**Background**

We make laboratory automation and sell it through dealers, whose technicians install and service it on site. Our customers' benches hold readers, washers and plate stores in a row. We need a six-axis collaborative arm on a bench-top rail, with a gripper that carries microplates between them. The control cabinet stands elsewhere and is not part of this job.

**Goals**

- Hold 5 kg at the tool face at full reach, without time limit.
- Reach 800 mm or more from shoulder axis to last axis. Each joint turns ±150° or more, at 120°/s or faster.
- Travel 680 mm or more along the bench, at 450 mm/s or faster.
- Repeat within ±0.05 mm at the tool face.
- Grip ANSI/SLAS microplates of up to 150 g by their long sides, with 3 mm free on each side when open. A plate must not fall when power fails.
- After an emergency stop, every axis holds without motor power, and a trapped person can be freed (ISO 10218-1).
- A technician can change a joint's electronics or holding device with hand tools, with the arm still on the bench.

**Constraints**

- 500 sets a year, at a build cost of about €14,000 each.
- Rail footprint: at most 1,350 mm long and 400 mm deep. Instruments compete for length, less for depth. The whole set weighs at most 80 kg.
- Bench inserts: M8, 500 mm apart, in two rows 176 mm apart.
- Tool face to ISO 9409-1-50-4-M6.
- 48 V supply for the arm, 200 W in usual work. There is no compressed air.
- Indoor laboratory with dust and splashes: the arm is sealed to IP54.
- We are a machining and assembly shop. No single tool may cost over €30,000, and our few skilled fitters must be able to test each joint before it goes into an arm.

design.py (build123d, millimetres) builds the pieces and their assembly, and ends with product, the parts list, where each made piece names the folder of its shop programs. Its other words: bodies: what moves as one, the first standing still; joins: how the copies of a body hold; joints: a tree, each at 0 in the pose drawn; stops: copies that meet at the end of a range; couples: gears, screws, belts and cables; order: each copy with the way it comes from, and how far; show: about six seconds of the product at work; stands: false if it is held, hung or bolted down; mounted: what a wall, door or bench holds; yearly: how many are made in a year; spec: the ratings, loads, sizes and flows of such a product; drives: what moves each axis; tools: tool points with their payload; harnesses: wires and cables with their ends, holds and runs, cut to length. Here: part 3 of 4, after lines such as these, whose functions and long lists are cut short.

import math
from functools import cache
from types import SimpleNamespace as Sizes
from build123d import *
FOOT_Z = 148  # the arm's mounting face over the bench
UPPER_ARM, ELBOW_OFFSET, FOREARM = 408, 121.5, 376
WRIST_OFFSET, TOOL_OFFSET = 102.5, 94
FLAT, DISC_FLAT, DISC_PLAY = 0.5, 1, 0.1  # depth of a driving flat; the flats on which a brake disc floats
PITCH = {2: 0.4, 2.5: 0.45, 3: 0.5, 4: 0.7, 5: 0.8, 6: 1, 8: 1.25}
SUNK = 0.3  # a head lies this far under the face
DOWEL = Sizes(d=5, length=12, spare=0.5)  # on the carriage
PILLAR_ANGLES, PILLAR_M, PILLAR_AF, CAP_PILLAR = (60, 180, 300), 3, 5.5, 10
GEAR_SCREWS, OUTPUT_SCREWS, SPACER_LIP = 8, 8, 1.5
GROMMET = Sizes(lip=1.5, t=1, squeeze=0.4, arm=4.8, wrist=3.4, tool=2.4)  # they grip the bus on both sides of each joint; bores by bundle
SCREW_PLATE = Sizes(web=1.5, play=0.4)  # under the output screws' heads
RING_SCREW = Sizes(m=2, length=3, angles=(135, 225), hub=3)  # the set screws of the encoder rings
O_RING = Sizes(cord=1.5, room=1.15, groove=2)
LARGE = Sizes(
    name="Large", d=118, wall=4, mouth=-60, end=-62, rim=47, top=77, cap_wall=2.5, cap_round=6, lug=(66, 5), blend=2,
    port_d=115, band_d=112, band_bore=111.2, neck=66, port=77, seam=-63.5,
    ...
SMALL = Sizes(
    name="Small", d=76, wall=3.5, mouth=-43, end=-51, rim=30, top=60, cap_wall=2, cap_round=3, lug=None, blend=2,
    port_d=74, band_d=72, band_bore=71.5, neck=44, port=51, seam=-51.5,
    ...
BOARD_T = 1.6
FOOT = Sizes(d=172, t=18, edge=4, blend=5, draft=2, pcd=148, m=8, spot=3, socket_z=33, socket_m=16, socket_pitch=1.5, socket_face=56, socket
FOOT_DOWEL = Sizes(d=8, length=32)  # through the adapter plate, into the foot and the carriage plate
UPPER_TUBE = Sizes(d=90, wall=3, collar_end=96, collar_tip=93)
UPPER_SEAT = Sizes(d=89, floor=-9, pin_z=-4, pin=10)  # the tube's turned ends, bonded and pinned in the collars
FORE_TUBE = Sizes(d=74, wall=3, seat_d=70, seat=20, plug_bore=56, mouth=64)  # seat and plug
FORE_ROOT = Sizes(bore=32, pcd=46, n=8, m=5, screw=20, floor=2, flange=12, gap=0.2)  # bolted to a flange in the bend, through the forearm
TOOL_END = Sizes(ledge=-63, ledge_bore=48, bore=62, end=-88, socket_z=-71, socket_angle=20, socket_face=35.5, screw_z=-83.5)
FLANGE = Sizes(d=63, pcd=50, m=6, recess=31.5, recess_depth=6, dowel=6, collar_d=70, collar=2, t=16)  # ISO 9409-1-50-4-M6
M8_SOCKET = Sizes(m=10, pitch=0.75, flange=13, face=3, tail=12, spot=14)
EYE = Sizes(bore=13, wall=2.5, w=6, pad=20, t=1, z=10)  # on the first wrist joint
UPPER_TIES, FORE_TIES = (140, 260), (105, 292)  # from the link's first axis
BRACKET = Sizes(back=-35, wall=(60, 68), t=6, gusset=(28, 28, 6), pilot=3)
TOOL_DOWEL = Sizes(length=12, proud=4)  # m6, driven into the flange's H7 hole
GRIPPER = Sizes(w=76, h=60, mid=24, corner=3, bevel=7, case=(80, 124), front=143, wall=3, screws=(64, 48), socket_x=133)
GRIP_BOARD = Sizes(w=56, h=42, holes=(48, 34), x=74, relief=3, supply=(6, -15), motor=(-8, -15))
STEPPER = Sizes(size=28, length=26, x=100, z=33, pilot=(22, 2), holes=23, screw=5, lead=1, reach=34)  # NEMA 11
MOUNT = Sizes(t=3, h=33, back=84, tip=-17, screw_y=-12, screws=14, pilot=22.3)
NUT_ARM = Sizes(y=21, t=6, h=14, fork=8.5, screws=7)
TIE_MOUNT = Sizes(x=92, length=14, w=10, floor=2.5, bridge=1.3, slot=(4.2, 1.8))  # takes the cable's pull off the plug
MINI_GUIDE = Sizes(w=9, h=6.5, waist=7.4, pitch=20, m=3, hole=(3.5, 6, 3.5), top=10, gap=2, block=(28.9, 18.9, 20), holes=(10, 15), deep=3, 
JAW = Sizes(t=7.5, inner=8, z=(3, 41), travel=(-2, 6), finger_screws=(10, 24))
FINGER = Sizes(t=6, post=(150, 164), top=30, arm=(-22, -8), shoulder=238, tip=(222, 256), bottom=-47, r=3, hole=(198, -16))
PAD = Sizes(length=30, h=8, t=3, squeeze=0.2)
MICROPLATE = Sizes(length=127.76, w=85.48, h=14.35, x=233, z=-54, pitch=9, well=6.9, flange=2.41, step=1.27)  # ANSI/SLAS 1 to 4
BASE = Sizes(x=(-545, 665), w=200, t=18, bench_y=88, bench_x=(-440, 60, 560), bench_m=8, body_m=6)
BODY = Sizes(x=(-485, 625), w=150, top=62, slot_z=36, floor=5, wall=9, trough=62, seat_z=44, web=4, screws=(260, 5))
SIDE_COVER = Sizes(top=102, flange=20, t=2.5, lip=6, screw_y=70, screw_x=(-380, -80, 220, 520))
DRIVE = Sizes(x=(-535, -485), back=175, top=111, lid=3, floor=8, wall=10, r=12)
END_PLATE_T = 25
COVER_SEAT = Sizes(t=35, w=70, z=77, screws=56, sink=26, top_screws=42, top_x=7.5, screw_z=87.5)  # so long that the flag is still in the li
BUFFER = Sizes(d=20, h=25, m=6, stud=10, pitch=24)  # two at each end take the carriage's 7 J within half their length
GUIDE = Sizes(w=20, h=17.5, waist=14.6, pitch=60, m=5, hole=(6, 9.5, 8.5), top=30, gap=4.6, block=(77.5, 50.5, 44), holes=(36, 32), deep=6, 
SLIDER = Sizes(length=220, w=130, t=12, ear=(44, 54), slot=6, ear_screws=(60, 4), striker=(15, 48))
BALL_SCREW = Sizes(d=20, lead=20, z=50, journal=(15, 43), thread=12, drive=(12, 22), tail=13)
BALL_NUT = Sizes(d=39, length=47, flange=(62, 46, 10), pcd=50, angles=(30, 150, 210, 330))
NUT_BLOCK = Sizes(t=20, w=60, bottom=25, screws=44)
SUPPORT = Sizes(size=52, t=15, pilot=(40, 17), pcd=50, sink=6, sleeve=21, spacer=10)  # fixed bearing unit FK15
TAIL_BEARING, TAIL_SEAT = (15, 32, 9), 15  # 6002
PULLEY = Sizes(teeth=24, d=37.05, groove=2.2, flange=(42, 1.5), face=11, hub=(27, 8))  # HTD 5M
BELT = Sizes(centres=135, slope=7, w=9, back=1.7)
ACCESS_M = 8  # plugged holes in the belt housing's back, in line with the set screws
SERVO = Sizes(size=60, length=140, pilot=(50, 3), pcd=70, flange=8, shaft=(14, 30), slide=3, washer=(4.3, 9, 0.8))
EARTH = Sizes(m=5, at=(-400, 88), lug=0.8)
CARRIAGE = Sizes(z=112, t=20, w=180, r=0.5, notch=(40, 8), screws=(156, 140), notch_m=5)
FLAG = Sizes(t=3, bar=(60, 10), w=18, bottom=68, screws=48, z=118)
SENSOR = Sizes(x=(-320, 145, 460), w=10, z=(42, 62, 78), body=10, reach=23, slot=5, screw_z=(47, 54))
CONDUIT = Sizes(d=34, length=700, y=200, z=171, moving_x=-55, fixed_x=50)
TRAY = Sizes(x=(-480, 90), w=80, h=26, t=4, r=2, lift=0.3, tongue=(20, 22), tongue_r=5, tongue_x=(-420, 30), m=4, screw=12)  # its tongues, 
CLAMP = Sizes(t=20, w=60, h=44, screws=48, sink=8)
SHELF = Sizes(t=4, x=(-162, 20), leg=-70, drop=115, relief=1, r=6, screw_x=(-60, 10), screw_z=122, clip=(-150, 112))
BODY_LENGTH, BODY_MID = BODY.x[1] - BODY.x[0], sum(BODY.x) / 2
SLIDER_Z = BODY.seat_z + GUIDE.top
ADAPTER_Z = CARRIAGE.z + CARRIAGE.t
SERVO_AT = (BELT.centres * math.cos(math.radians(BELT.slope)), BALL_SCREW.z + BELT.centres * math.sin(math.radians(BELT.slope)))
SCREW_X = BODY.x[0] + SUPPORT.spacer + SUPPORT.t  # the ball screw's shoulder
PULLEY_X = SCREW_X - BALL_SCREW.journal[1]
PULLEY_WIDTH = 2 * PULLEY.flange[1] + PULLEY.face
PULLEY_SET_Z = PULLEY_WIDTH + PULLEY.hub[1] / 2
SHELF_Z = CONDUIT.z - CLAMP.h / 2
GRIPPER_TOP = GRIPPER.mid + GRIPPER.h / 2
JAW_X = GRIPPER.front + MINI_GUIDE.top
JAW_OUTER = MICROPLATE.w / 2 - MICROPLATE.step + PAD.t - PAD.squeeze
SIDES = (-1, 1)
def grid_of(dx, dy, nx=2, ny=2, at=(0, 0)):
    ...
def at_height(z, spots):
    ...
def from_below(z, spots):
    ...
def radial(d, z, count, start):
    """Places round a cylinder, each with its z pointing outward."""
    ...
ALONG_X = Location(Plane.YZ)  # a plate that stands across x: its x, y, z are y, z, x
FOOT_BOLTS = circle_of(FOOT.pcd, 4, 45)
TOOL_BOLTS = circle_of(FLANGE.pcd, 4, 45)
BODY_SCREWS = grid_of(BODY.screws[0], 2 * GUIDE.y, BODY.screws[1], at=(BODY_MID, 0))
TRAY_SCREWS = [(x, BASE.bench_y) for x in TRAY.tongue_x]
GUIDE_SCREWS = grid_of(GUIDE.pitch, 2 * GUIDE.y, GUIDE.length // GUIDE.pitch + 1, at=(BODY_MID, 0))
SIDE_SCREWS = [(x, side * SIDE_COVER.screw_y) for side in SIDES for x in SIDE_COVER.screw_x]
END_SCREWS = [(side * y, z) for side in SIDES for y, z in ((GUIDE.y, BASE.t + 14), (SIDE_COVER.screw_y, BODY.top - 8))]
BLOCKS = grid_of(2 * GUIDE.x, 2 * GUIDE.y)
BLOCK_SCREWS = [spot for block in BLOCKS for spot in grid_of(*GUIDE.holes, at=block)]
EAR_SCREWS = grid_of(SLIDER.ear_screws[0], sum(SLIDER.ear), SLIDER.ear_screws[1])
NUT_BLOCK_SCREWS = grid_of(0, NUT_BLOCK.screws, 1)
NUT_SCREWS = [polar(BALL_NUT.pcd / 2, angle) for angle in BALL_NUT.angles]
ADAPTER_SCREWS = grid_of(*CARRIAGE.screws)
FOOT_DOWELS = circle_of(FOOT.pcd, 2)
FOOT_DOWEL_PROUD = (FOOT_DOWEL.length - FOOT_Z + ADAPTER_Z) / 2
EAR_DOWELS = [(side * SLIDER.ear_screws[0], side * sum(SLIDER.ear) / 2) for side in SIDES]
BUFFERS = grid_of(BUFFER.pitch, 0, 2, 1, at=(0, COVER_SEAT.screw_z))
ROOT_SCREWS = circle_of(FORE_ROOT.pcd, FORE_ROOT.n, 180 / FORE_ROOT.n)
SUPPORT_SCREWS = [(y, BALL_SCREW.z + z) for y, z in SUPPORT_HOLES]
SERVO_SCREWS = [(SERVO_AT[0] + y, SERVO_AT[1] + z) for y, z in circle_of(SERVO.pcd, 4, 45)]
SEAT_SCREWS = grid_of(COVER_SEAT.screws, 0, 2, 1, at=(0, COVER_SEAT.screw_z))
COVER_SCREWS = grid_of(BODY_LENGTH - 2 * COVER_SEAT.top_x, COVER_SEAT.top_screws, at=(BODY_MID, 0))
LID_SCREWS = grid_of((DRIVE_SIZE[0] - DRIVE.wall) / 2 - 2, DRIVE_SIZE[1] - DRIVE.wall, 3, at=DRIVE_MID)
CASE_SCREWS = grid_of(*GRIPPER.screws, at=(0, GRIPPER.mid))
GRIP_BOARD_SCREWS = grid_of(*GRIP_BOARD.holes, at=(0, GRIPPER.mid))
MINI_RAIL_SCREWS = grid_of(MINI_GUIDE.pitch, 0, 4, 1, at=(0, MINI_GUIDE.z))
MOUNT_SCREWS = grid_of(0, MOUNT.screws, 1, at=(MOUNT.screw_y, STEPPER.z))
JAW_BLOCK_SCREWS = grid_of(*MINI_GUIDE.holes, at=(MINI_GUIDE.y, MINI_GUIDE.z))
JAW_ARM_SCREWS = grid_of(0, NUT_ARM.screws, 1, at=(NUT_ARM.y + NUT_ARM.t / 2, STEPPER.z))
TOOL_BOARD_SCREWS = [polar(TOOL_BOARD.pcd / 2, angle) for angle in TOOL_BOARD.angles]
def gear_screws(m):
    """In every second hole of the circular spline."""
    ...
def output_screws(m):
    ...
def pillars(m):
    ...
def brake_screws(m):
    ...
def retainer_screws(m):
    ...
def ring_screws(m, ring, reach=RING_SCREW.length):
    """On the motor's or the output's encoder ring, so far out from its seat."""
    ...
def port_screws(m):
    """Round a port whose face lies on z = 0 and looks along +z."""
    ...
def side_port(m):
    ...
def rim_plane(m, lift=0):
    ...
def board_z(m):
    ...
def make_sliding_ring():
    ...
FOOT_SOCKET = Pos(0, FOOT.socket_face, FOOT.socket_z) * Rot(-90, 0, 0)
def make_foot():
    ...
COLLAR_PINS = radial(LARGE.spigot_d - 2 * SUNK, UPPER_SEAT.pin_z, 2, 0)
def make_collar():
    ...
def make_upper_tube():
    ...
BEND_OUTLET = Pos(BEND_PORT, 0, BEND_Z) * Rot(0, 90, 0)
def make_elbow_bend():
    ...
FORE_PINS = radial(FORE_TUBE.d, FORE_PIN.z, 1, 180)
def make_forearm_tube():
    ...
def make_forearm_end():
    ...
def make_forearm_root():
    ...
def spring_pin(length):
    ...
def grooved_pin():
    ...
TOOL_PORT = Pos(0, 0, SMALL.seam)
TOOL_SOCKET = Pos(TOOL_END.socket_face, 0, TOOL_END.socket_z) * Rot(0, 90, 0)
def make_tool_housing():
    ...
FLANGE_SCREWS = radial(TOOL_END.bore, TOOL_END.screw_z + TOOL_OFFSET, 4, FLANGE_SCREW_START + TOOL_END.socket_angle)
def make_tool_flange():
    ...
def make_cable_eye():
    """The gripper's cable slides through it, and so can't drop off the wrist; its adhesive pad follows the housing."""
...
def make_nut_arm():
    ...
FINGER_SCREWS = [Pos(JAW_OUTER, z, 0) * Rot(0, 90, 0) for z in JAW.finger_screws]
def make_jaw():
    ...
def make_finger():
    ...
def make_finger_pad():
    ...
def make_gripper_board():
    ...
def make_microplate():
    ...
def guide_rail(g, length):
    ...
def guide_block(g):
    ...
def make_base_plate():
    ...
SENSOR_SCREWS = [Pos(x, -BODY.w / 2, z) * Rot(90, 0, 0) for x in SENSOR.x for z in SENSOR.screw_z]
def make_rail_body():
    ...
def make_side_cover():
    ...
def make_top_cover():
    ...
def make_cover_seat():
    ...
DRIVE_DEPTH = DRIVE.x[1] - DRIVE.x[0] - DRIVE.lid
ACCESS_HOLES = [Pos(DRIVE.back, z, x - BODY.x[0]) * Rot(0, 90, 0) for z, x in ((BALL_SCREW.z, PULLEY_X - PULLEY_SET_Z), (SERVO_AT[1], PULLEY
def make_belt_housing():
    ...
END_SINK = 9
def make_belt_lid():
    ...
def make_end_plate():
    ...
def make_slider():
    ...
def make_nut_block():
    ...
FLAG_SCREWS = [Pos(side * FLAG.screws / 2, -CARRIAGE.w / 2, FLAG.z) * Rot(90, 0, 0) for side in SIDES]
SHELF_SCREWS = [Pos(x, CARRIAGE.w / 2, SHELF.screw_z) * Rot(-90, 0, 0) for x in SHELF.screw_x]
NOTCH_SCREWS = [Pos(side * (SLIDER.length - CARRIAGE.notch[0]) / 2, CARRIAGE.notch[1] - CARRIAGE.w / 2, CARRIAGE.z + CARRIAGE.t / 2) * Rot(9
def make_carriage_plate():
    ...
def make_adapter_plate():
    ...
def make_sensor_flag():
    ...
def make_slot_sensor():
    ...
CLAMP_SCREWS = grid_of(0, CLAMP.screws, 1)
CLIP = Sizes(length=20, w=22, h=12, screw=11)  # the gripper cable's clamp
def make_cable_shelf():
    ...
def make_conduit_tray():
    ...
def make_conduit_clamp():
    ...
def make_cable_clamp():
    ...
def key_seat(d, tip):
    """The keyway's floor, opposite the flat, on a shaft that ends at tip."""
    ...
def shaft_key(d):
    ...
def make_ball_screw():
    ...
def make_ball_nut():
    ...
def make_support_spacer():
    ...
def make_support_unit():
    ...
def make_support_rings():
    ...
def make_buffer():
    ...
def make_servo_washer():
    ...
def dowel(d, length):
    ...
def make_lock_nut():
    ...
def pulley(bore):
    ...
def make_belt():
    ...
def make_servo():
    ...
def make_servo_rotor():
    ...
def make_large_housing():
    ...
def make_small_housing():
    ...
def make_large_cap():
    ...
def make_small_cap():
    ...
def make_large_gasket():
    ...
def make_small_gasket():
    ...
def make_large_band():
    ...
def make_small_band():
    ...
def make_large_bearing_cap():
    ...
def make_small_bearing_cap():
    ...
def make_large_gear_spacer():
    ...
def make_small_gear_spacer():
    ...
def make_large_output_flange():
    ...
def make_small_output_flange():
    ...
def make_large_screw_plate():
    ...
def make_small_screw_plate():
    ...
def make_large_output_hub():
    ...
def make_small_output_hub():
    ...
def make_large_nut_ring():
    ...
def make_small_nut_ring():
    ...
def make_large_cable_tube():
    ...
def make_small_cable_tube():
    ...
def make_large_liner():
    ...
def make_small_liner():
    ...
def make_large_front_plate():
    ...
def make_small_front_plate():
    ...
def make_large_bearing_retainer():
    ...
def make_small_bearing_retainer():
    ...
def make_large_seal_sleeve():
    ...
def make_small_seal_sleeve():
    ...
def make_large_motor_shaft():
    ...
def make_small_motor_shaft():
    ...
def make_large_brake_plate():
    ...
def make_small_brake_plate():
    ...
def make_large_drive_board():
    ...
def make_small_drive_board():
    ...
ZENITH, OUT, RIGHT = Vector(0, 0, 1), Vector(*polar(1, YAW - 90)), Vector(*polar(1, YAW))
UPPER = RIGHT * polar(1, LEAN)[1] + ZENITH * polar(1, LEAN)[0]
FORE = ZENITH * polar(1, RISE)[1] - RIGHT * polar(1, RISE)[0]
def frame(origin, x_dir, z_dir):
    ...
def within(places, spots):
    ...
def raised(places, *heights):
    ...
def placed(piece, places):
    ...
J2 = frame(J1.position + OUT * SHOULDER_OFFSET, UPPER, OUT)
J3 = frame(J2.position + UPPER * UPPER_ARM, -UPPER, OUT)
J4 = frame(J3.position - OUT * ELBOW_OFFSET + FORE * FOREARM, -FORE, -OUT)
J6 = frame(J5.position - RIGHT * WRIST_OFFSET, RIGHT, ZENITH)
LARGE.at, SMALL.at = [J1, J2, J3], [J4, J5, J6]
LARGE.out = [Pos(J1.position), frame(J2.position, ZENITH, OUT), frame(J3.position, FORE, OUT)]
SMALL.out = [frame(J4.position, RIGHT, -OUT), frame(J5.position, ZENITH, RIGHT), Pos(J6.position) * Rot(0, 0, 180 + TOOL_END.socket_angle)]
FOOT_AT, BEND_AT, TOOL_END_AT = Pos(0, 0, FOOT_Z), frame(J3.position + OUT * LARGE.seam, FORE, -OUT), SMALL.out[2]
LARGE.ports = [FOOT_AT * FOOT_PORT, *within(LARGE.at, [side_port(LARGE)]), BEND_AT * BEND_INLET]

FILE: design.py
SMALL.ports = [BEND_AT * BEND_OUTLET, *within(SMALL.at, [side_port(SMALL)]), TOOL_END_AT * TOOL_PORT]
EYE_AT = frame(J4.position - OUT * EYE.z, ZENITH, -OUT)
UPPER_CABLE_SIDE, FORE_CABLE_SIDE = OUT.cross(UPPER), -OUT
UPPER_TIES_AT = [frame(J2.position + UPPER * along, UPPER_CABLE_SIDE, UPPER) for along in UPPER_TIES]
FORE_TIES_AT = [frame(J3.position - OUT * ELBOW_OFFSET + FORE * along, FORE_CABLE_SIDE, FORE) for along in FORE_TIES]

TOOL = Pos(J6.position - ZENITH * TOOL_OFFSET) * Rot(0, 0, 180)
HAND = TOOL * ALONG_X
JAWS_AT = [TOOL * Pos(JAW_X + JAW.t / 2, 0, 0) * Rot(0, 0, turn) * ALONG_X for turn in (180, 0)]
ARMS_AT = [TOOL * Pos(STEPPER.x, side * NUT_ARM.y, STEPPER.z) * Rot(-90 * side, 0, 0) for side in SIDES]
GRIP_BOARD_AT = HAND * Pos(0, GRIPPER.mid, GRIP_BOARD.x)
TIE_MOUNT_AT = TOOL * Pos(TIE_MOUNT.x, 0, GRIPPER_TOP)
GRIP_SOCKET_AT = HAND * Pos(0, 0, GRIPPER.case[1]) * HEAD_SOCKET * Rot(0, 0, -90)

HERE = Location()
SCREW_AT, MOTOR_AT = ALONG_X * Pos(0, BALL_SCREW.z, 0), ALONG_X * Pos(*SERVO_AT, 0)
SUPPORT_AT = SCREW_AT * Pos(0, 0, BODY.x[0] + SUPPORT.spacer)
PULLEYS_AT = [SCREW_AT * Pos(0, 0, PULLEY_X) * Rot(180, 0, 0), MOTOR_AT * Pos(0, 0, PULLEY_X - PULLEY_WIDTH)]
SERVO_WASHERS_AT = within([ALONG_X], at_height(BODY.x[0] + SERVO.flange, SERVO_SCREWS))
SEATS_AT = [Pos(x, 0, 0) * Rot(0, 0, turn) * ALONG_X for x, turn in zip(BODY.x, (0, 180))]
CLAMPS_AT = [Pos(CONDUIT.fixed_x, CONDUIT.y, TRAY.lift + TRAY.t + CLAMP.h / 2), Pos(CONDUIT.moving_x, CONDUIT.y, CONDUIT.z)]
CLIP_AT = Pos(*SHELF.clip, SHELF_Z + CLIP.h / 2)


def both_jaws(spots):
    return [(side * y, z) for side in SIDES for y, z in spots]


def beside_jaws(inner, thick, x=0, z=0):
    """Places for two flat pieces that face each other across the gripper."""
    return [TOOL * Pos(x, y, z) * Rot(90, 0, 0) for y in (-inner, inner + thick)]


def grommets_at(m, *joints):
    """In the drive board, and in the screw plate."""
    return [place for k in joints for place in (m.at[k] * Pos(0, 0, board_z(m) + BOARD_T), m.out[k] * Pos(0, 0, m.recess[1] - SCREW_PLATE.web) * Rot(180, 0, 0))]


def output_screws_at(m):
    return within(m.out, from_below(m.recess[1] - m.screw_plate, output_screws(m)))


def gear_screws_at(m):
    return within(m.at, from_below(m.end + m.gear_m + SUNK, gear_screws(m)))


if __name__ == "__main__":
    assembly = Compound(children=[
        HERE * make_base_plate(),  # Base plate-1
        HERE * make_rail_body(),  # Rail body-1
        *placed(screw(4762, BASE.body_m, 20), from_below(BASE.body_m + SUNK, BODY_SCREWS)),  # Body screw
        *placed(guide_rail(GUIDE, GUIDE.length), [Pos(BODY_MID, side * GUIDE.y, BODY.seat_z) for side in SIDES]),  # Guide rail
        *placed(screw(4762, GUIDE.m, 16), at_height(BODY.seat_z + GUIDE.h - GUIDE.hole[2], GUIDE_SCREWS)),  # Guide screw
        *placed(guide_block(GUIDE), at_height(BODY.seat_z, BLOCKS)),  # Guide block
        ALONG_X * Pos(0, 0, BODY.x[0]) * make_belt_housing(),  # Belt housing-1
        *placed(screw(4762, 5, 50), within([ALONG_X], from_below(BODY.x[0] - DRIVE_DEPTH + END_SINK, END_SCREWS[:2]))),  # Long housing screw
        *placed(screw(4762, 5, 20), within([ALONG_X], from_below(BODY.x[0] - DRIVE.floor, END_SCREWS[2:]))),  # Short housing screw
        ALONG_X * Pos(0, 0, DRIVE.x[0]) * make_belt_lid(),  # Belt lid-1
        *placed(screw(7380, 3, 8), within([ALONG_X], from_below(DRIVE.x[0], LID_SCREWS))),  # Lid screw
        ALONG_X * Pos(0, 0, BODY.x[1]) * make_end_plate(),  # End plate-1
        *placed(screw(4762, 5, 30), within([ALONG_X], at_height(BODY.x[1] + END_PLATE_T - 5 - SUNK, END_SCREWS))),  # End plate screw
        SCREW_AT * Pos(0, 0, BODY.x[0]) * make_support_spacer(),  # Support spacer-1
        SUPPORT_AT * make_support_unit(),  # Support unit-1
        SUPPORT_AT * make_support_rings(),  # Support inner rings-1
        *placed(screw(4762, 5, 25), within([ALONG_X], at_height(SCREW_X - SUPPORT.sink, SUPPORT_SCREWS))),  # Support screw
        SUPPORT_AT * Pos(0, 0, -SUPPORT.pilot[1] - 1) * Rot(180, 0, 0) * make_lock_nut(),  # Lock nut-1
        SCREW_AT * Pos(0, 0, SCREW_X) * make_ball_screw(),  # Ball screw-1
        SCREW_AT * Pos(0, 0, -NUT_BLOCK.t / 2) * make_ball_nut(),  # Ball nut-1
        SCREW_AT * Pos(0, 0, -NUT_BLOCK.t / 2) * make_nut_block(),  # Nut block-1
        *placed(screw(4762, 5, 20), within([SCREW_AT], from_below(-NUT_BLOCK.t / 2 - BALL_NUT.flange[2], NUT_SCREWS))),  # Nut flange screw
        SCREW_AT * Pos(0, 0, BODY.x[1]) * ball_ring(TAIL_BEARING, 20.6, False),  # Tail bearing inner ring-1
        SCREW_AT * Pos(0, 0, BODY.x[1]) * ball_ring(TAIL_BEARING, 20.6, True),  # Tail bearing outer ring-1
        MOTOR_AT * Pos(0, 0, BODY.x[0]) * make_servo(),  # Servo motor-1
        MOTOR_AT * Pos(0, 0, BODY.x[0]) * make_servo_rotor(),  # Servo rotor-1
        *placed(make_servo_washer(), SERVO_WASHERS_AT),  # Servo washer
        *placed(screw(4762, 4, 16), raised(SERVO_WASHERS_AT, SERVO.washer[2])),  # Servo screw
        Pos(*EARTH.at, BASE.t + EARTH.lug) * screw(4762, EARTH.m, 8),  # Earth screw-1
        PULLEYS_AT[0] * pulley(BALL_SCREW.drive[0]),  # Screw pulley-1
        PULLEYS_AT[1] * pulley(SERVO.shaft[0]),  # Motor pulley-1
        *placed(screw(4026, 5, 8), [at * radial(d - 2 * FLAT + 16, PULLEY_SET_Z, 1, 0)[0] for at, d in zip(PULLEYS_AT, (BALL_SCREW.drive[0], SERVO.shaft[0]))]),  # Set screw
        SCREW_AT * key_seat(BALL_SCREW.drive[0], PULLEY_X - BALL_SCREW.drive[1]) * shaft_key(BALL_SCREW.drive[0]),  # Screw key-1
        MOTOR_AT * key_seat(SERVO.shaft[0], BODY.x[0] - SERVO.shaft[1]) * shaft_key(SERVO.shaft[0]),  # Motor key-1
        *placed(screw(4026, ACCESS_M, 8), within([ALONG_X * Pos(0, 0, BODY.x[0])], ACCESS_HOLES)),  # Access plug
        SCREW_AT * Pos(0, 0, PULLEY_X - PULLEY_WIDTH / 2) * Rot(0, 0, BELT.slope) * make_belt(),  # Toothed belt-1
        *placed(make_cover_seat(), SEATS_AT),  # Cover seat
        *placed(screw(4762, 5, 16), within(SEATS_AT, at_height(COVER_SEAT.t - COVER_SEAT.sink, SEAT_SCREWS))),  # Seat screw
        *placed(make_buffer(), within(SEATS_AT, at_height(COVER_SEAT.t, BUFFERS))),  # Buffer
        Pos(0, 0, SLIDER_Z) * make_slider(),  # Slider-1
        *placed(screw(4762, GUIDE.m, 12), at_height(SLIDER_Z + SLIDER.t - GUIDE.m - SUNK, BLOCK_SCREWS)),  # Block screw
        *placed(screw(10642, 5, 12), at_height(SLIDER_Z + SLIDER.t, NUT_BLOCK_SCREWS)),  # Nut block screw
        Pos(BODY_MID, 0, SIDE_COVER.top) * make_top_cover(),  # Top cover-1
        *placed(screw(7380, 4, 10), at_height(SIDE_COVER.top, COVER_SCREWS)),  # Top cover screw
        *placed(make_side_cover(), [Pos(BODY_MID, 0, 0) * Rot(0, 0, turn) for turn in (180, 0)]),  # Side cover
        *placed(screw(4762, 3, 45), at_height(SIDE_COVER.top, SIDE_SCREWS)),  # Side cover screw
        Pos(0, 0, CARRIAGE.z) * make_carriage_plate(),  # Carriage plate-1
        *placed(screw(4762, 5, 25), at_height(ADAPTER_Z - 5 - SUNK, EAR_SCREWS)),  # Carriage screw
        *placed(dowel(DOWEL.d, DOWEL.length), at_height(CARRIAGE.z - DOWEL.length / 2, EAR_DOWELS)),  # Carriage dowel
        *placed(screw(7380, CARRIAGE.notch_m, 8), NOTCH_SCREWS),  # Notch screw
        *placed(dowel(FOOT_DOWEL.d, FOOT_DOWEL.length), at_height(ADAPTER_Z - FOOT_DOWEL_PROUD, FOOT_DOWELS)),  # Foot dowel
        Pos(0, 0, ADAPTER_Z) * make_adapter_plate(),  # Adapter plate-1
        *placed(screw(4762, 8, 20), at_height(FOOT_Z - 8 - SUNK, ADAPTER_SCREWS)),  # Adapter screw
        Pos(0, -CARRIAGE.w / 2, FLAG.z) * Rot(90, 0, 0) * make_sensor_flag(),  # Sensor flag-1
        *placed(screw(4762, 3, 8), raised(FLAG_SCREWS, FLAG.t)),  # Flag screw
        *placed(make_slot_sensor(), [Pos(x, -BODY.w / 2, 0) for x in SENSOR.x]),  # Slot sensor
        *placed(screw(4762, 3, 14), raised(SENSOR_SCREWS, SENSOR.body)),  # Sensor screw
        HERE * make_cable_shelf(),  # Cable shelf-1
        *placed(screw(4762, 5, 12), raised(SHELF_SCREWS, SHELF.t)),  # Shelf screw
        Pos(0, CONDUIT.y, TRAY.lift) * make_conduit_tray(),  # Conduit tray-1
        *placed(screw(4762, TRAY.m, TRAY.screw), at_height(TRAY.lift + TRAY.screw, TRAY_SCREWS)),  # Tray screw
        *placed(make_conduit_clamp(), CLAMPS_AT),  # Conduit clamp
        *placed(screw(4762, 4, 40), within(CLAMPS_AT, at_height(CLAMP.h / 2 - CLAMP.sink, CLAMP_SCREWS))),  # Conduit clamp screw
        CLIP_AT * make_cable_clamp(),  # Cable clamp-1
        CLIP_AT * Pos(0, CLIP.screw, CLIP.h / 2) * screw(4762, 4, 16),  # Cable clamp screw-1

        FOOT_AT * make_foot(),  # Foot-1
        *placed(screw(4762, FOOT.m, 30), at_height(FOOT_Z + FOOT.t - FOOT.spot, FOOT_BOLTS)),  # Foot bolt

        FOOT_AT * FOOT_SOCKET * make_base_socket(),  # Base socket-1
        FOOT_AT * FOOT_SOCKET * make_base_plug(),  # Base plug-1
        *placed(make_sliding_ring(), raised(LARGE.out, LARGE.seam)),  # Sliding ring
        *placed(make_large_band(), [LARGE.ports[k] for k in (0, 2, 3)]),  # Large black band
        *placed(make_large_band(), [LARGE.ports[k] for k in (1, 4)]),  # Large white band
        *placed(make_collar(), LARGE.ports[2:4]),  # Collar
        LARGE.ports[2] * make_upper_tube(),  # Upper tube-1
        *placed(spring_pin(UPPER_SEAT.pin), within(LARGE.ports[2:4], COLLAR_PINS)),  # Collar pin
        BEND_AT * make_elbow_bend(),  # Elbow bend-1
        SMALL.ports[0] * make_forearm_root(),  # Forearm root-1
        *placed(screw(4762, FORE_ROOT.m, FORE_ROOT.screw), within(SMALL.ports[:1], at_height(FORE_ROOT.floor, ROOT_SCREWS))),  # Root screw
        SMALL.ports[1] * make_forearm_end(),  # Forearm end-1
        *placed(grooved_pin(), within(SMALL.ports[:2], FORE_PINS)),  # Forearm pin
        SMALL.ports[0] * make_forearm_tube(),  # Forearm tube-1
        *placed(make_small_band(), SMALL.ports),  # Small band

        *placed(make_large_housing(), LARGE.at),  # Large housing
        *placed(screw(10642, LARGE.port_m, LARGE.port_screw), within(LARGE.ports, port_screws(LARGE))),  # Large port screw
        *placed(stator_stack(LARGE), LARGE.at),  # Large stator
        *placed(winding_head(LARGE), raised(LARGE.at, LARGE.stack[0] - LARGE.winding, LARGE.stack[1])),  # Large winding
        *placed(magnet_rotor(LARGE), LARGE.at),  # Large rotor
        *placed(make_large_motor_shaft(), LARGE.at),  # Large motor shaft
        *placed(thin_ring(LARGE.ball, False), raised(LARGE.at, LARGE.ball_z[0])),  # Large ball bearing inner ring
        *placed(thin_ring(LARGE.ball, True), raised(LARGE.at, LARGE.ball_z[0])),  # Large ball bearing outer ring
        *placed(thin_ring(LARGE.rear, False), raised(LARGE.at, LARGE.ball_z[1])),  # Large rear bearing inner ring
        *placed(thin_ring(LARGE.rear, True), raised(LARGE.at, LARGE.ball_z[1])),  # Large rear bearing outer ring
        *placed(thin_ring(LARGE.tube_ball, False), raised(LARGE.at, tube_ball_z(LARGE))),  # Large tube bearing inner ring
        *placed(thin_ring(LARGE.tube_ball, True), raised(LARGE.at, tube_ball_z(LARGE))),  # Large tube bearing outer ring
        *placed(make_large_bearing_retainer(), LARGE.at),  # Large bearing retainer
        *placed(screw(10642, LARGE.retainer.m, LARGE.retainer.screw), within(LARGE.at, from_below(LARGE.gear_z[1] + LARGE.relief, retainer_screws(LARGE)))),  # Large retainer screw
        *placed(make_large_seal_sleeve(), LARGE.at),  # Large seal sleeve
        *placed(o_ring(LARGE.stator_ring), raised(LARGE.at, LARGE.bulkhead[0] + O_RING.room / 2)),  # Large plate O-ring
        *placed(o_ring(LARGE.gear_d - 2 * O_RING.cord), raised(LARGE.at, sum(cap_groove(LARGE)[1:]) / 2)),  # Large cap O-ring
        *placed(make_large_front_plate(), LARGE.at),  # Large front plate
        *placed(lip_seal(LARGE.shaft_seal), within(LARGE.at, from_below(LARGE.gear_z[1] + LARGE.relief + LARGE.shaft_seal[2], [(0, 0)]))),  # Large shaft seal
        *placed(wave_generator(LARGE), LARGE.at),  # Large wave generator
        *placed(cam_circlip(LARGE), LARGE.at),  # Large cam circlip
        *placed(lip_seal(LARGE.tube_seal), within(LARGE.at, from_below(tube_seal_z(LARGE), [(0, 0)]))),  # Large tube seal
        *placed(circular_spline(LARGE), LARGE.at),  # Large circular spline
        *placed(flexspline(LARGE), LARGE.out),  # Large flexspline
        *placed(make_large_gear_spacer(), LARGE.at),  # Large gear spacer
        *placed(make_large_nut_ring(), LARGE.out),  # Large nut ring
        *placed(make_large_cable_tube(), LARGE.out),  # Large cable tube
        *placed(make_large_liner(), LARGE.out),  # Large liner
        *placed(make_large_output_hub(), LARGE.out),  # Large output hub
        *placed(roller_ring(LARGE, False), LARGE.out),  # Large roller bearing inner ring
        *placed(roller_ring(LARGE, True), LARGE.at),  # Large roller bearing outer ring
        *placed(make_large_bearing_cap(), LARGE.at),  # Large bearing cap
        *placed(lip_seal(LARGE.out_seal), raised(LARGE.at, LARGE.end)),  # Large output seal
        *placed(screw(4762, LARGE.gear_m, LARGE.gear_screw), gear_screws_at(LARGE)),  # Large gear screw
        *placed(bearing_shim(LARGE), LARGE.out),  # Large bearing shim
        *placed(make_large_output_flange(), LARGE.out),  # Large output flange
        *placed(make_large_screw_plate(), LARGE.out),  # Large screw plate
        *placed(screw(4762, LARGE.out_m, LARGE.out_screw), output_screws_at(LARGE)),  # Large output screw
        *placed(wave_washer(LARGE), raised(LARGE.at, LARGE.ball_z[1] + LARGE.rear[2])),  # Large wave washer
        *placed(make_large_brake_plate(), LARGE.at),  # Large brake plate
        *placed(pillar(LARGE.pillar, 10), within(LARGE.at, at_height(LARGE.plate_top, pillars(LARGE)))),  # Large board pillar
        *placed(brake_body(LARGE), LARGE.at),  # Large brake
        *placed(brake_disc(LARGE), LARGE.at),  # Large brake disc
        *placed(motor_encoder_ring(LARGE), LARGE.at),  # Large motor encoder ring
        *placed(screw(4026, RING_SCREW.m, RING_SCREW.length), within(LARGE.at, ring_screws(LARGE, "motor"))),  # Large motor ring screw
        *placed(output_encoder_ring(LARGE), LARGE.at),  # Large output encoder ring
        *placed(screw(4026, RING_SCREW.m, RING_SCREW.length), within(LARGE.at, ring_screws(LARGE, "output"))),  # Large output ring screw
        *placed(encoder_reader(LARGE), LARGE.at),  # Large encoder reader
        *placed(screw(4762, LARGE.brake_m, LARGE.brake_screw), within(LARGE.at, at_height(LARGE.reader_seat, brake_screws(LARGE)))),  # Large brake screw
        *placed(make_large_drive_board(), raised(LARGE.at, board_z(LARGE))),  # Large drive board
        *placed(pillar(CAP_PILLAR, 6), within(LARGE.at, at_height(board_z(LARGE) + BOARD_T, pillars(LARGE)))),  # Large cap pillar
        *placed(make_large_gasket(), within(LARGE.at, [Location(rim_plane(LARGE))])),  # Large gasket
        *placed(make_large_cap(), LARGE.at),  # Large cap
        *placed(screw(10642, PILLAR_M, 8), within(LARGE.at, at_height(LARGE.top, pillars(LARGE)))),  # Large cap screw

        *placed(make_small_housing(), SMALL.at),  # Small housing
        *placed(screw(10642, SMALL.port_m, SMALL.port_screw), within(SMALL.ports[1:], port_screws(SMALL))),  # Small port screw
        *placed(stator_stack(SMALL), SMALL.at),  # Small stator
        *placed(winding_head(SMALL), raised(SMALL.at, SMALL.stack[0] - SMALL.winding, SMALL.stack[1])),  # Small winding
        *placed(magnet_rotor(SMALL), SMALL.at),  # Small rotor
        *placed(make_small_motor_shaft(), SMALL.at),  # Small motor shaft
        *placed(thin_ring(SMALL.ball, False), raised(SMALL.at, SMALL.ball_z[0])),  # Small ball bearing inner ring
        *placed(thin_ring(SMALL.ball, True), raised(SMALL.at, SMALL.ball_z[0])),  # Small ball bearing outer ring
        *placed(thin_ring(SMALL.rear, False), raised(SMALL.at, SMALL.ball_z[1])),  # Small rear bearing inner ring
        *placed(thin_ring(SMALL.rear, True), raised(SMALL.at, SMALL.ball_z[1])),  # Small rear bearing outer ring
        *placed(thin_ring(SMALL.tube_ball, False), raised(SMALL.at, tube_ball_z(SMALL))),  # Small tube bearing inner ring
        *placed(thin_ring(SMALL.tube_ball, True), raised(SMALL.at, tube_ball_z(SMALL))),  # Small tube bearing outer ring
        *placed(make_small_bearing_retainer(), SMALL.at),  # Small bearing retainer
        *placed(screw(10642, SMALL.retainer.m, SMALL.retainer.screw), within(SMALL.at, from_below(SMALL.gear_z[1] + SMALL.relief, retainer_screws(SMALL)))),  # Small retainer screw
        *placed(make_small_seal_sleeve(), SMALL.at),  # Small seal sleeve
        *placed(o_ring(SMALL.stator_ring), raised(SMALL.at, SMALL.bulkhead[0] + O_RING.room / 2)),  # Small plate O-ring
        *placed(o_ring(SMALL.gear_d - 2 * O_RING.cord), raised(SMALL.at, sum(cap_groove(SMALL)[1:]) / 2)),  # Small cap O-ring
        *placed(make_small_front_plate(), SMALL.at),  # Small front plate
        *placed(lip_seal(SMALL.shaft_seal), within(SMALL.at, from_below(SMALL.gear_z[1] + SMALL.relief + SMALL.shaft_seal[2], [(0, 0)]))),  # Small shaft seal
        *placed(wave_generator(SMALL), SMALL.at),  # Small wave generator
        *placed(cam_circlip(SMALL), SMALL.at),  # Small cam circlip
        *placed(lip_seal(SMALL.tube_seal), within(SMALL.at, from_below(tube_seal_z(SMALL), [(0, 0)]))),  # Small tube seal
        *placed(circular_spline(SMALL), SMALL.at),  # Small circular spline
        *placed(flexspline(SMALL), SMALL.out),  # Small flexspline
        *placed(make_small_gear_spacer(), SMALL.at),  # Small gear spacer
        *placed(make_small_nut_ring(), SMALL.out),  # Small nut ring
        *placed(make_small_cable_tube(), SMALL.out),  # Small cable tube
        *placed(make_small_liner(), SMALL.out),  # Small liner
        *placed(make_small_output_hub(), SMALL.out),  # Small output hub
        *placed(roller_ring(SMALL, False), SMALL.out),  # Small roller bearing inner ring
        *placed(roller_ring(SMALL, True), SMALL.at),  # Small roller bearing outer ring
        *placed(make_small_bearing_cap(), SMALL.at[:2]),  # Small bearing cap
        J6 * make_small_bearing_cap(),  # Tool bearing cap-1
        *placed(lip_seal(SMALL.out_seal), raised(SMALL.at, SMALL.end)),  # Small output seal
        *placed(screw(4762, SMALL.gear_m, SMALL.gear_screw), gear_screws_at(SMALL)),  # Small gear screw
        *placed(bearing_shim(SMALL), SMALL.out),  # Small bearing shim
        *placed(make_small_output_flange(), SMALL.out),  # Small output flange
        *placed(make_small_screw_plate(), SMALL.out),  # Small screw plate
        *placed(screw(4762, SMALL.out_m, SMALL.out_screw), output_screws_at(SMALL)),  # Small output screw
        *placed(wave_washer(SMALL), raised(SMALL.at, SMALL.ball_z[1] + SMALL.rear[2])),  # Small wave washer
        *placed(make_small_brake_plate(), SMALL.at),  # Small brake plate
        *placed(pillar(SMALL.pillar, 10), within(SMALL.at, at_height(SMALL.plate_top, pillars(SMALL)))),  # Small board pillar
        *placed(brake_body(SMALL), SMALL.at),  # Small brake
        *placed(brake_disc(SMALL), SMALL.at),  # Small brake disc
        *placed(motor_encoder_ring(SMALL), SMALL.at),  # Small motor encoder ring
        *placed(screw(4026, RING_SCREW.m, RING_SCREW.length), within(SMALL.at, ring_screws(SMALL, "motor"))),  # Small motor ring screw
        *placed(output_encoder_ring(SMALL), SMALL.at),  # Small output encoder ring
        *placed(screw(4026, RING_SCREW.m, RING_SCREW.length), within(SMALL.at, ring_screws(SMALL, "output"))),  # Small output ring screw
        *placed(encoder_reader(SMALL), SMALL.at),  # Small encoder reader
        *placed(screw(4762, SMALL.brake_m, SMALL.brake_screw), within(SMALL.at, at_height(SMALL.reader_seat, brake_screws(SMALL)))),  # Small brake screw
        *placed(make_small_drive_board(), raised(SMALL.at, board_z(SMALL))),  # Small drive board
        *placed(pillar(CAP_PILLAR, 6), within(SMALL.at, at_height(board_z(SMALL) + BOARD_T, pillars(SMALL)))),  # Small cap pillar
        *placed(make_small_gasket(), within(SMALL.at, [Location(rim_plane(SMALL))])),  # Small gasket
        *placed(make_small_cap(), SMALL.at),  # Small cap
        *placed(screw(10642, PILLAR_M, 8), within(SMALL.at, at_height(SMALL.top, pillars(SMALL)))),  # Small cap screw

        *placed(grommet(LARGE, GROMMET.arm), grommets_at(LARGE, 0, 1)),  # Arm grommet
        *placed(grommet(LARGE, GROMMET.wrist), grommets_at(LARGE, 2)),  # Elbow grommet
        *placed(grommet(SMALL, GROMMET.wrist), grommets_at(SMALL, 0, 1)),  # Wrist grommet
        *placed(grommet(SMALL, GROMMET.tool), grommets_at(SMALL, 2)),  # Tool grommet

        TOOL_END_AT * make_tool_housing(),  # Tool housing-1
        TOOL_END_AT * Pos(0, 0, TOOL_END.ledge) * Rot(180, 0, 0) * make_tool_board(),  # Tool board-1
        *placed(screw(4762, 2.5, 5), within([TOOL_END_AT], from_below(TOOL_END.ledge - BOARD_T, TOOL_BOARD_SCREWS))),  # Tool board screw
        *placed(make_m8_socket(), [TOOL_END_AT * TOOL_SOCKET, GRIP_SOCKET_AT]),  # M8 socket
        TOOL_END_AT * TOOL_SOCKET * make_dust_cap(),  # Dust cap-1
        TOOL * make_tool_flange(),  # Tool flange-1
        *placed(screw(10642, 3, 12), raised(within([TOOL], FLANGE_SCREWS), (SMALL.port_d - TOOL_END.bore) / 2)),  # Tool flange screw

        TOOL * make_gripper_bracket(),  # Gripper bracket-1
        *placed(screw(10642, FLANGE.m, 14), within([TOOL], from_below(-BRACKET.t, TOOL_BOLTS))),  # Bracket screw
        TOOL * Pos(FLANGE.pcd / 2, 0, -TOOL_DOWEL.proud) * dowel(FLANGE.dowel, TOOL_DOWEL.length),  # Dowel-1
        HAND * Pos(0, 0, BRACKET.wall[1]) * make_gripper_back(),  # Gripper back-1
        GRIP_BOARD_AT * make_gripper_board(),  # Gripper board-1
        *placed(screw(4762, 2.5, 6), within([HAND], at_height(GRIP_BOARD.x + BOARD_T, GRIP_BOARD_SCREWS))),  # Gripper board screw
        HAND * Pos(0, 0, GRIPPER.case[0]) * make_gripper_case(),  # Gripper case-1
        HAND * Pos(0, 0, GRIPPER.case[1]) * make_gripper_head(),  # Gripper head-1
        *placed(screw(4762, 3, 70), within([HAND], at_height(GRIPPER.front - CASE_SCREW_SINK, CASE_SCREWS))),  # Case screw
        TOOL * make_stepper_mount(),  # Stepper mount-1
        *placed(screw(4762, 3, 20), within([HAND], at_height(GRIPPER.front - 3 - SUNK, MOUNT_SCREWS))),  # Mount screw
        TOOL * STEPPER_FACE * make_stepper(),  # Stepper-1
        TOOL * STEPPER_FACE * Pos(0, 0, -STEPPER.length / 2) * make_stepper_screw(),  # Stepper spindle-1
        *placed(screw(4762, 2.5, 6), within([TOOL * STEPPER_FACE], at_height(MOUNT.t, grid_of(STEPPER.holes, STEPPER.holes)))),  # Stepper screw
        *placed(make_lead_nut(), ARMS_AT),  # Lead nut
        *placed(make_nut_arm(), ARMS_AT),  # Nut arm
        HAND * Pos(0, MINI_GUIDE.z, GRIPPER.front) * guide_rail(MINI_GUIDE, GRIPPER.w),  # Jaw rail-1
        *placed(screw(4762, MINI_GUIDE.m, 8), within([HAND], at_height(GRIPPER.front + MINI_GUIDE.h - MINI_GUIDE.hole[2], MINI_RAIL_SCREWS))),  # Jaw rail screw
        *placed(guide_block(MINI_GUIDE), within([HAND], at_height(GRIPPER.front, both_jaws([(MINI_GUIDE.y, MINI_GUIDE.z)])))),  # Jaw block
        *placed(make_jaw(), JAWS_AT),  # Jaw
        *placed(screw(4762, MINI_GUIDE.m, 10), within([HAND], at_height(JAW_X + JAW.t, both_jaws(JAW_BLOCK_SCREWS)))),  # Jaw screw
        *placed(screw(4762, 3, 14), within([HAND], at_height(JAW_X + JAW.t, both_jaws(JAW_ARM_SCREWS)))),  # Nut arm screw
        *placed(make_finger(), beside_jaws(JAW_OUTER, FINGER.t)),  # Finger
        *placed(screw(4762, 3, 12), raised(within(JAWS_AT, FINGER_SCREWS), FINGER.t)),  # Finger screw
        *placed(make_finger_pad(), beside_jaws(JAW_OUTER - PAD.t, PAD.t, sum(FINGER.tip) / 2, FINGER.bottom + PAD.h / 2)),  # Finger pad
        TOOL * Pos(MICROPLATE.x, 0, MICROPLATE.z) * make_microplate(),  # Microplate-1
        GRIP_SOCKET_AT * make_angled_plug(),  # Gripper plug-1
        TIE_MOUNT_AT * make_tie_mount(),  # Tie mount-1
        TIE_MOUNT_AT * Pos(0, 0, TIE_MOUNT.floor) * screw(7380, 3, 6),  # Tie mount screw-1
        *placed(cable_tie(UPPER_TUBE.d, second_head=True), UPPER_TIES_AT),  # Upper cable tie
        *placed(cable_tie(FORE_TUBE.d), FORE_TIES_AT),  # Forearm cable tie
        EYE_AT * make_cable_eye(),  # Cable eye-1
    ])


# ---- The product
ALLOY, PROFILE, CASTING, SHAFT_STEEL, STAINLESS = "aluminium 6061-T6", "aluminium 6063-T6", "aluminium A356", "steel C45", "stainless steel 304"  # castings are heat-treated to T6
WHITE, BLACK, ANODISED = "#eef1f2 paint", "#1b1c1f paint", "aluminium"
LARGE.gear, LARGE.motor = "strain wave reducer, cup component set 32, 100:1, hollow, output 8 x M8", "frameless torque motor 85 x 18, 48 V, 2 N m"
SMALL.gear, SMALL.motor = "strain wave reducer, cup component set 20, 100:1, hollow, output 8 x M4", "frameless torque motor 50 x 10, 48 V, 0.3 N m"
LARGE.bearings = ("output bearing with crossed rollers, bore 60, 90 outside, 13 wide, 24.3 kN", "sealed ball bearing 61806, 30 x 42 x 7, 4.5 kN",
                  "sealed ball bearing 61707, 35 x 44 x 5, 1.9 kN", "shielded ball bearing 61704, 20 x 27 x 4, 1 kN")
SMALL.bearings = ("output bearing with crossed rollers, bore 30, 55 outside, 10 wide, 8.36 kN", "sealed ball bearing 61803, 17 x 26 x 5, 2 kN",
                  "sealed ball bearing 61705, 25 x 32 x 4, 1.1 kN", "shielded ball bearing 61701, 12 x 18 x 4, 0.9 kN")
LARGE.holding, SMALL.holding = "spring-applied brake 85 x 13, 48 V 12 W, 2.5 N m", "spring-applied brake 48 x 11, 48 V 5 W, 0.3 N m"
LARGE.grams = Sizes(gear=(445, 178, 267), motor=(290, 60, 120), roller=(125, 175), ball=(13, 7.5, 3), brake=(380, 35), encoder=(16, 4, 60), clip=2.7)
SMALL.grams = Sizes(gear=(130, 56, 84), motor=(66, 18, 18), roller=(50, 70), ball=(4, 3.5, 1.5), brake=(85, 6), encoder=(6, 2.5, 14), clip=0.8)
LARGE.hub_steel, SMALL.hub_steel = "alloy steel 42CrMo4", SHAFT_STEEL  # 42CrMo4 is turned as sold, tempered to 30 HRC
LARGE.drive, SMALL.drive = dict(rated=137, peak=330, speed=150), dict(rated=21, peak=54, speed=180)
LARGE.joints, SMALL.joints = ("base", "shoulder", "elbow"), ("wrist 1", "wrist 2", "wrist 3")
LINKS = ("carriage", "turret", "upper arm", "forearm", "wrist link 1", "wrist link 2", "hand")
MODULES = [(m, k) for m in (LARGE, SMALL) for k in range(3)]
RINGS = ("motor", "output")
BALL_SCREW_UNIT, SERVO_UNIT = "ball screw 20 x 20 with flanged nut, ends machined", "AC servo motor 60 mm, 400 W, 1.27 N m, with encoder and spring-applied brake, 24 V, 1.3 N m"
STEPPER_UNIT = "stepper NEMA 11, 24 V 0.7 A, with right and left hand lead screw Tr5 x 1 and nuts"
GUIDE_UNIT, JAW_GUIDE_UNIT, SUPPORT_UNIT = "profile rail guide 20, 1070 long, two blocks", "miniature profile rail guide 9, 76 long, two blocks", "fixed bearing unit FK15"


def copies(name, count=1, lot=0):
    """The copies of a piece, counted off in lots."""
    return [f"{name}-{lot * count + k + 1}" for k in range(count)]


def made(material, finish, *names, folder=None):
    return {name: dict(folder=folder or name.lower().replace(" ", "_"), material=material, finish=finish) for name in names}


def bought(unit, finish, grams, material="steel", **more):
    return dict(bought=unit, finish=finish, material=material, grams=grams, **more)


def threads(male, m, spots, top, depth, pitch=None):
    return [{"male": male, "d": m, "pitch": pitch or PITCH[m], "from": [x, y, top], "to": [x, y, top - depth]} for x, y in spots]


def standoff(length, stud):
    ends = threads(True, PILLAR_M, [(0, 0)], 0, stud) + threads(False, PILLAR_M, [(0, 0)], length, 7)
    return bought(f"hexagon standoff M3 x {length}, male-female", "brass", round(0.21 * length, 1), "brass", threads=ends)


def module_pieces(m):
    n, g, encoder = m.name, m.grams, f"dual magnetic ring encoder {m.motor_ring[1]}, 17 and 19 bit, 3.3 V, shielded, rings on aluminium hubs"
    balls = {f"{n} {kind} bearing {ring} ring": bought(unit, "steel", grams) for kind, unit, grams in zip(("ball", "rear", "tube"), m.bearings[1:], g.ball) for ring in ("inner", "outer")}
    tapped = lambda ring: [{"male": False, "d": RING_SCREW.m, "pitch": PITCH[RING_SCREW.m], "from": list(mouth.position), "to": list(seat.position)}
                           for mouth, seat in zip(ring_screws(m, ring, ring_wall(m, ring)), ring_screws(m, ring, 0))]
    seal = lambda size: bought("shaft seal {} x {} x {}, NBR".format(*size), "black rubber", round((size[1] ** 2 - size[0] ** 2) * size[2] / 900, 1), "rubber NBR")
    return {
        **made(CASTING, WHITE, f"{n} housing"), **made("PC-ABS", "#1b1c1f plastic", f"{n} cap"), **made("foam", "black rubber", f"{n} gasket"),
        **made(ALLOY, WHITE, f"{n} bearing cap"), **made(SHAFT_STEEL, "steel", f"{n} motor shaft", f"{n} nut ring"), **made(m.hub_steel, "steel", f"{n} output hub"), **made("FR4", "green plastic", f"{n} drive board"),
        **made(ALLOY, "aluminium", *[f"{n} {part}" for part in ("front plate", "gear spacer", "output flange", "brake plate")]),
        **made("stainless steel 420", "stainless steel", f"{n} cable tube"), **made("PA6", "white plastic", f"{n} liner"),
        **made(STAINLESS, "stainless steel", f"{n} bearing retainer"), **made("bearing steel 100Cr6", "steel", f"{n} seal sleeve"),
        f"{n} stator": bought(m.motor, "blackened steel", g.motor[0]), f"{n} winding": bought(m.motor, "copper", g.motor[1], "copper"), f"{n} rotor": bought(m.motor, "steel", g.motor[2]),
        f"{n} circular spline": bought(m.gear, "steel", g.gear[0]), f"{n} flexspline": bought(m.gear, "steel", g.gear[1]), f"{n} wave generator": bought(m.gear, "steel", g.gear[2]),
        f"{n} roller bearing inner ring": bought(m.bearings[0], "steel", g.roller[0]), f"{n} roller bearing outer ring": bought(m.bearings[0], "steel", g.roller[1]),
        **balls, f"{n} plate O-ring": dict(bought=f"ORING {m.stator_ring}x{O_RING.cord}"), f"{n} cap O-ring": dict(bought=f"ORING {m.gear_d - 2 * O_RING.cord:g}x{O_RING.cord}"),
        f"{n} shaft seal": seal(m.shaft_seal), f"{n} tube seal": seal(m.tube_seal), f"{n} output seal": seal(m.out_seal),
        f"{n} wave washer": bought(f"wave spring washer {m.rear[1] - 0.4:g} x {m.washer[0]} x {m.washer[1]}", "blackened steel", round((m.rear[1] ** 2 - m.washer[0] ** 2) * m.washer[1] / 170, 1), "spring steel", flexible=True),
        f"{n} cam circlip": bought(f"shaft circlip DIN 471 {m.cam_seat} x {m.clip.t}, groove {m.clip.groove} x {m.clip.slot}", "blackened steel", g.clip, "spring steel", flexible=True),
        f"{n} brake": bought(m.holding, "zinc steel", g.brake[0]), f"{n} brake disc": bought(m.holding, "blackened steel", g.brake[1]),
        **{f"{n} {ring} encoder ring": bought(encoder, "aluminium", grams, "aluminium", threads=tapped(ring)) for ring, grams in zip(RINGS, g.encoder)},
        **{f"{n} {ring} ring screw": dict(bought=f"ISO4026 M{RING_SCREW.m}x{RING_SCREW.length}", finish="stainless steel") for ring in RINGS},
        f"{n} encoder reader": bought(encoder, "aluminium", g.encoder[2], "aluminium"),
        f"{n} board pillar": standoff(m.pillar, 10), f"{n} cap pillar": standoff(CAP_PILLAR, 6),
        f"{n} port screw": dict(bought=f"ISO10642 M{m.port_m}x{m.port_screw}"), f"{n} gear screw": dict(bought=f"ISO4762 M{m.gear_m}x{m.gear_screw}"),
        f"{n} output screw": dict(bought=f"ISO4762 M{m.out_m}x{m.out_screw}"), f"{n} brake screw": dict(bought=f"ISO4762 M{m.brake_m}x{m.brake_screw}"),
        f"{n} cap screw": dict(bought="ISO10642 M3x8"), f"{n} retainer screw": dict(bought=f"ISO10642 M{m.retainer.m}x{m.retainer.screw}"),
    }


STANDARD_PARTS = {  # screws have a locking patch (the earth screw a toothed washer), and sealant where they pass a cap or the grease, as have the faces that the output screws clamp
    "Body screw": "ISO4762 M6x20", "Guide screw": "ISO4762 M5x16", "Long housing screw": "ISO4762 M5x50", "Short housing screw": "ISO4762 M5x20",
    "Lid screw": "ISO7380 M3x8", "End plate screw": "ISO4762 M5x30", "Support screw": "ISO4762 M5x25", "Nut flange screw": "ISO4762 M5x20",
    "Servo screw": "ISO4762 M4x16", "Servo washer": "ISO7089 M4", "Earth screw": "ISO4762 M5x8", "Set screw": "ISO4026 M5x8", "Seat screw": "ISO4762 M5x16", "Block screw": "ISO4762 M5x12",
    "Nut block screw": "ISO10642 M5x12", "Top cover screw": "ISO7380 M4x10", "Side cover screw": "ISO4762 M3x45", "Carriage screw": "ISO4762 M5x25",
    "Adapter screw": "ISO4762 M8x20", "Sensor screw": "ISO4762 M3x14", "Shelf screw": "ISO4762 M5x12",
    "Tray screw": "ISO4762 M4x12", "Conduit clamp screw": "ISO4762 M4x40", "Cable clamp screw": "ISO4762 M4x16", "Foot bolt": "ISO4762 M8x30", "Tool board screw": "ISO4762 M2.5x5",
    "Tool flange screw": "ISO10642 M3x12", "Bracket screw": "ISO10642 M6x14", "Dowel": "ISO2338 6x12", "Gripper board screw": "ISO4762 M2.5x6",
    "Case screw": "ISO4762 M3x70", "Mount screw": "ISO4762 M3x20", "Stepper screw": "ISO4762 M2.5x6", "Jaw rail screw": "ISO4762 M3x8",
    "Jaw screw": "ISO4762 M3x10", "Nut arm screw": "ISO4762 M3x14", "Finger screw": "ISO4762 M3x12",
    "Tie mount screw": "ISO7380 M3x6", "Carriage dowel": "ISO2338 5x12", "Foot dowel": "ISO2338 8x32", "Access plug": "ISO4026 M8x8", "Root screw": "ISO4762 M5x20",
    "Tail bearing inner ring": "BEARING 6002", "Tail bearing outer ring": "BEARING 6002",
}
PIECES = {
    **made(ALLOY, ANODISED, "Base plate", "Belt housing", "Support spacer", "End plate", "Cover seat", "Slider", "Nut block", "Carriage plate", "Adapter plate", "Gripper bracket", "Nut arm"),
    **made(PROFILE, ANODISED, "Rail body", "Side cover"), **made("aluminium 5052-H32", ANODISED, "Belt lid", "Finger"),
    **made(STAINLESS, "stainless steel", "Top cover", "Sensor flag", "Cable shelf", "Conduit tray", "Stepper mount", "Small screw plate"), **made(SHAFT_STEEL, "steel", "Large screw plate"),
    **made(CASTING, BLACK, "Foot"), **made(CASTING, WHITE, "Elbow bend"), **made(ALLOY, WHITE, "Upper tube", "Forearm tube"),
    **made(ALLOY, BLACK, "Collar", "Tool housing", "Gripper back", "Gripper head"), **made(ALLOY, BLACK, "Tool bearing cap", folder="small_bearing_cap"),
    **made(ALLOY, "aluminium", "Forearm root", "Forearm end", "Tool flange", "Jaw"), **made(PROFILE, "#5d7f96 paint", "Gripper case"),
    **made("acetal (POM)", "black plastic", "Sliding ring"), **made("rubber NBR", "black rubber", "Small band", "Finger pad"),
    **made("rubber NBR", "black rubber", "Large black band", folder="large_band"), **made("rubber NBR", "#eef1f2 plastic", "Large white band", folder="large_band"),
    **made("FR4", "green plastic", "Tool board", "Gripper board"),
    **module_pieces(LARGE), **module_pieces(SMALL), **{name: dict(bought=part) for name, part in STANDARD_PARTS.items()},
    "Guide rail": bought(GUIDE_UNIT, "steel", 2365), "Guide block": bought(GUIDE_UNIT, "steel", 300, threads=threads(False, GUIDE.m, grid_of(*GUIDE.holes), GUIDE.top, GUIDE.deep)),
    "Jaw rail": bought(JAW_GUIDE_UNIT, "steel", 29),
    "Jaw block": bought(JAW_GUIDE_UNIT, "steel", 16, threads=threads(False, MINI_GUIDE.m, grid_of(*MINI_GUIDE.holes), MINI_GUIDE.top, MINI_GUIDE.deep)),
    "Ball screw": bought(BALL_SCREW_UNIT, "steel", 2500, threads=threads(True, BALL_SCREW.journal[0], [(0, 0)], BALL_SCREW.thread - BALL_SCREW.journal[1], BALL_SCREW.thread, 1)),
    "Ball nut": bought(BALL_SCREW_UNIT, "steel", 380), "Support unit": bought(SUPPORT_UNIT, "blackened steel", 330), "Support inner rings": bought(SUPPORT_UNIT, "steel", 50),
    "Lock nut": bought("bearing lock nut M15 x 1, self-locking", "blackened steel", 15, threads=threads(False, BALL_SCREW.journal[0], [(0, 0)], 8, 8, 1)),
    "Servo motor": bought(SERVO_UNIT, "black paint", 1250, "aluminium"), "Servo rotor": bought(SERVO_UNIT, "steel", 400),
    "Screw pulley": bought("timing pulley HTD 5M, 24 teeth, bore 12 with keyway", "aluminium", 45, "aluminium", threads=[{"male": False, "d": 5, "pitch": PITCH[5], "from": [PULLEY.hub[0] / 2, 0, PULLEY_SET_Z], "to": [BALL_SCREW.drive[0] / 2, 0, PULLEY_SET_Z]}]),
    "Motor pulley": bought("timing pulley HTD 5M, 24 teeth, bore 14 with keyway", "aluminium", 42, "aluminium", threads=[{"male": False, "d": 5, "pitch": PITCH[5], "from": [PULLEY.hub[0] / 2, 0, PULLEY_SET_Z], "to": [SERVO.shaft[0] / 2, 0, PULLEY_SET_Z]}]),
    "Toothed belt": bought("timing belt HTD 390-5M-9", "black rubber", 14, "rubber"),
    "Screw key": bought("parallel key DIN 6885 A 4 x 4 x 16", "steel", 1.9), "Motor key": bought("parallel key DIN 6885 A 5 x 5 x 16", "steel", 2.9),
    "Collar pin": bought("spring pin ISO 8752 3.5 x 10", "blackened steel", 0.5, "spring steel"), "Forearm pin": bought("grooved pin ISO 8740 4 x 8", "zinc steel", 0.8),
    "Flag screw": dict(bought="ISO4762 M3x8", finish="stainless steel"), "Notch screw": dict(bought="ISO7380 M5x8", finish="stainless steel"),
    "Buffer": bought("cellular elastomer buffer 20 x 25 with stud M6, 6 J", "black rubber", 11, "rubber", threads=threads(True, BUFFER.m, [(0, 0)], 0, BUFFER.stud)),
    **{f"{name} grommet": bought("slit oval cable grommet with two lips, hole {} x {}, bore {}".format(*m.grommet, bore), "black rubber", round(m.grommet[0] * m.grommet[1] / 220, 1), "rubber NBR")
       for name, m, bore in (("Arm", LARGE, GROMMET.arm), ("Elbow", LARGE, GROMMET.wrist), ("Wrist", SMALL, GROMMET.wrist), ("Tool", SMALL, GROMMET.tool))},
    "Large bearing shim": bought("precision shim ring 60.8 x 68, 0.2 to 0.45 in steps of 0.01", "steel", 1.7, "spring steel"),
    "Small bearing shim": bought("precision shim ring 30.8 x 38, 0.2 to 0.45 in steps of 0.01", "steel", 0.9, "spring steel"),
    "Slot sensor": bought("photoelectric slot sensor, 5 mm, 24 V 15 mA, with lead", "black plastic", 6, "PBT-GF30"),
    "Conduit clamp": bought("conduit clamp 34", "black plastic", 30, "PA6"), "Cable clamp": bought("cable clamp 5", "white plastic", 5, "PA6"),
    "Base socket": bought("M17 panel socket, 7 pins, 48 V 14 A a pin, with potted leads", "chrome", 25, "brass", threads=threads(True, FOOT.socket_m, [(0, 0)], 0, 12, 1.5)),
    "Base plug": bought("M17 cable plug, 7 pins, 48 V 14 A a pin", "chrome", 55, "brass"),
    "M8 socket": bought("M8 panel socket, 4 pins, 24 V 3 A", "chrome", 6, "brass", threads=threads(True, M8_SOCKET.m, [(0, 0)], 0, M8_SOCKET.tail, M8_SOCKET.pitch)),
    "Dust cap": bought("M8 dust cap", "black plastic", 4, "PA6"), "Gripper plug": bought("M8 angled cable plug, 4 pins, with solder cups", "black plastic", 8, "TPU"),
    "Stepper": bought(STEPPER_UNIT, "black paint", 75, threads=threads(False, 2.5, grid_of(STEPPER.holes, STEPPER.holes), 0, 4)),
    "Stepper spindle": bought(STEPPER_UNIT, "steel", 30), "Lead nut": bought(STEPPER_UNIT, "brass", 3, "brass"),
    "Upper cable tie": bought("cable tie 3.6 x 370", "black plastic", 1.5, "PA6", flexible=True), "Forearm cable tie": bought("cable tie 3.6 x 300", "black plastic", 1.2, "PA6", flexible=True),
    "Cable eye": bought("self-adhesive cable guide eye, bore 13", "white plastic", 1.2, "PA6"), "Tie mount": bought("cable tie mount 14 x 10 for an M3 screw", "white plastic", 0.8, "PA6"),
    "Microplate": bought("microplate, 96 wells, ANSI/SLAS", "white plastic", 60, "PS", prop=True),
}

ON_HOUSING = {"housing": 1, "stator": 1, "winding": 2, "ball bearing outer ring": 1, "front plate": 1, "shaft seal": 1, "circular spline": 1, "gear spacer": 1,
              "roller bearing outer ring": 1, "bearing cap": 1, "output seal": 1, "gear screw": GEAR_SCREWS, "wave washer": 1, "brake plate": 1, "board pillar": 3,
              "brake": 1, "encoder reader": 1, "brake screw": 3, "drive board": 1, "cap pillar": 3, "gasket": 1, "cap": 1, "cap screw": 3,
              "rear bearing outer ring": 1, "bearing retainer": 1, "retainer screw": 3, "plate O-ring": 1, "cap O-ring": 1, "board grommet": 1}
ON_ROTOR = {"motor shaft": 1, "rotor": 1, "ball bearing inner ring": 1, "wave generator": 1, "tube seal": 1, "brake disc": 1, "motor encoder ring": 1,
            "rear bearing inner ring": 1, "tube bearing outer ring": 1, "seal sleeve": 1, "motor ring screw": 2, "cam circlip": 1}
ON_OUTPUT = {"output flange": 1, "output hub": 1, "flexspline": 1, "nut ring": 1, "cable tube": 1, "liner": 1, "roller bearing inner ring": 1, "output encoder ring": 1, "output screw": OUTPUT_SCREWS,
             "tube bearing inner ring": 1, "output ring screw": 2, "flange grommet": 1, "screw plate": 1, "bearing shim": 1}
GROMMETS = [*copies("Arm grommet", 4), *copies("Elbow grommet", 2), *copies("Wrist grommet", 4), *copies("Tool grommet", 2)]
VARIANTS = {"Small bearing cap-3": "Tool bearing cap-1", **dict(zip([f"{m.name} {seat} grommet-{k + 1}" for m, k in MODULES for seat in ("board", "flange")], GROMMETS))}


def parts(m, k, *names):
    """Those copies that belong to the k-th joint of a size."""
    counts = {**ON_HOUSING, **ON_ROTOR, **ON_OUTPUT}
    found = [copy for name in names for copy in copies(f"{m.name} {name}", counts[name], k)]
    return [VARIANTS.get(copy, copy) for copy in found]


def part(m, k, name):
    return parts(m, k, name)[0]


LARGE.bands, SMALL.bands = ["Large black band-1", "Large white band-1", "Large black band-2", "Large black band-3", "Large white band-2"], copies("Small band", 5)


def port_screw_copies(m, k):
    """The first small port is the forearm's root, which is bolted from inside."""
    lot = k - (m is SMALL)
    return copies(f"{m.name} port screw", m.port_n, lot) if lot >= 0 else []


def port_parts(m, *ports):
    return [copy for k in ports for copy in (*port_screw_copies(m, k), m.bands[k])]


def jaw_parts(k):
    counts = {"Jaw": 1, "Jaw block": 1, "Nut arm": 1, "Lead nut": 1, "Finger": 1, "Finger pad": 1, "Jaw screw": 4, "Nut arm screw": 2, "Finger screw": 2}
    return [copy for name, count in counts.items() for copy in copies(name, count, k)]
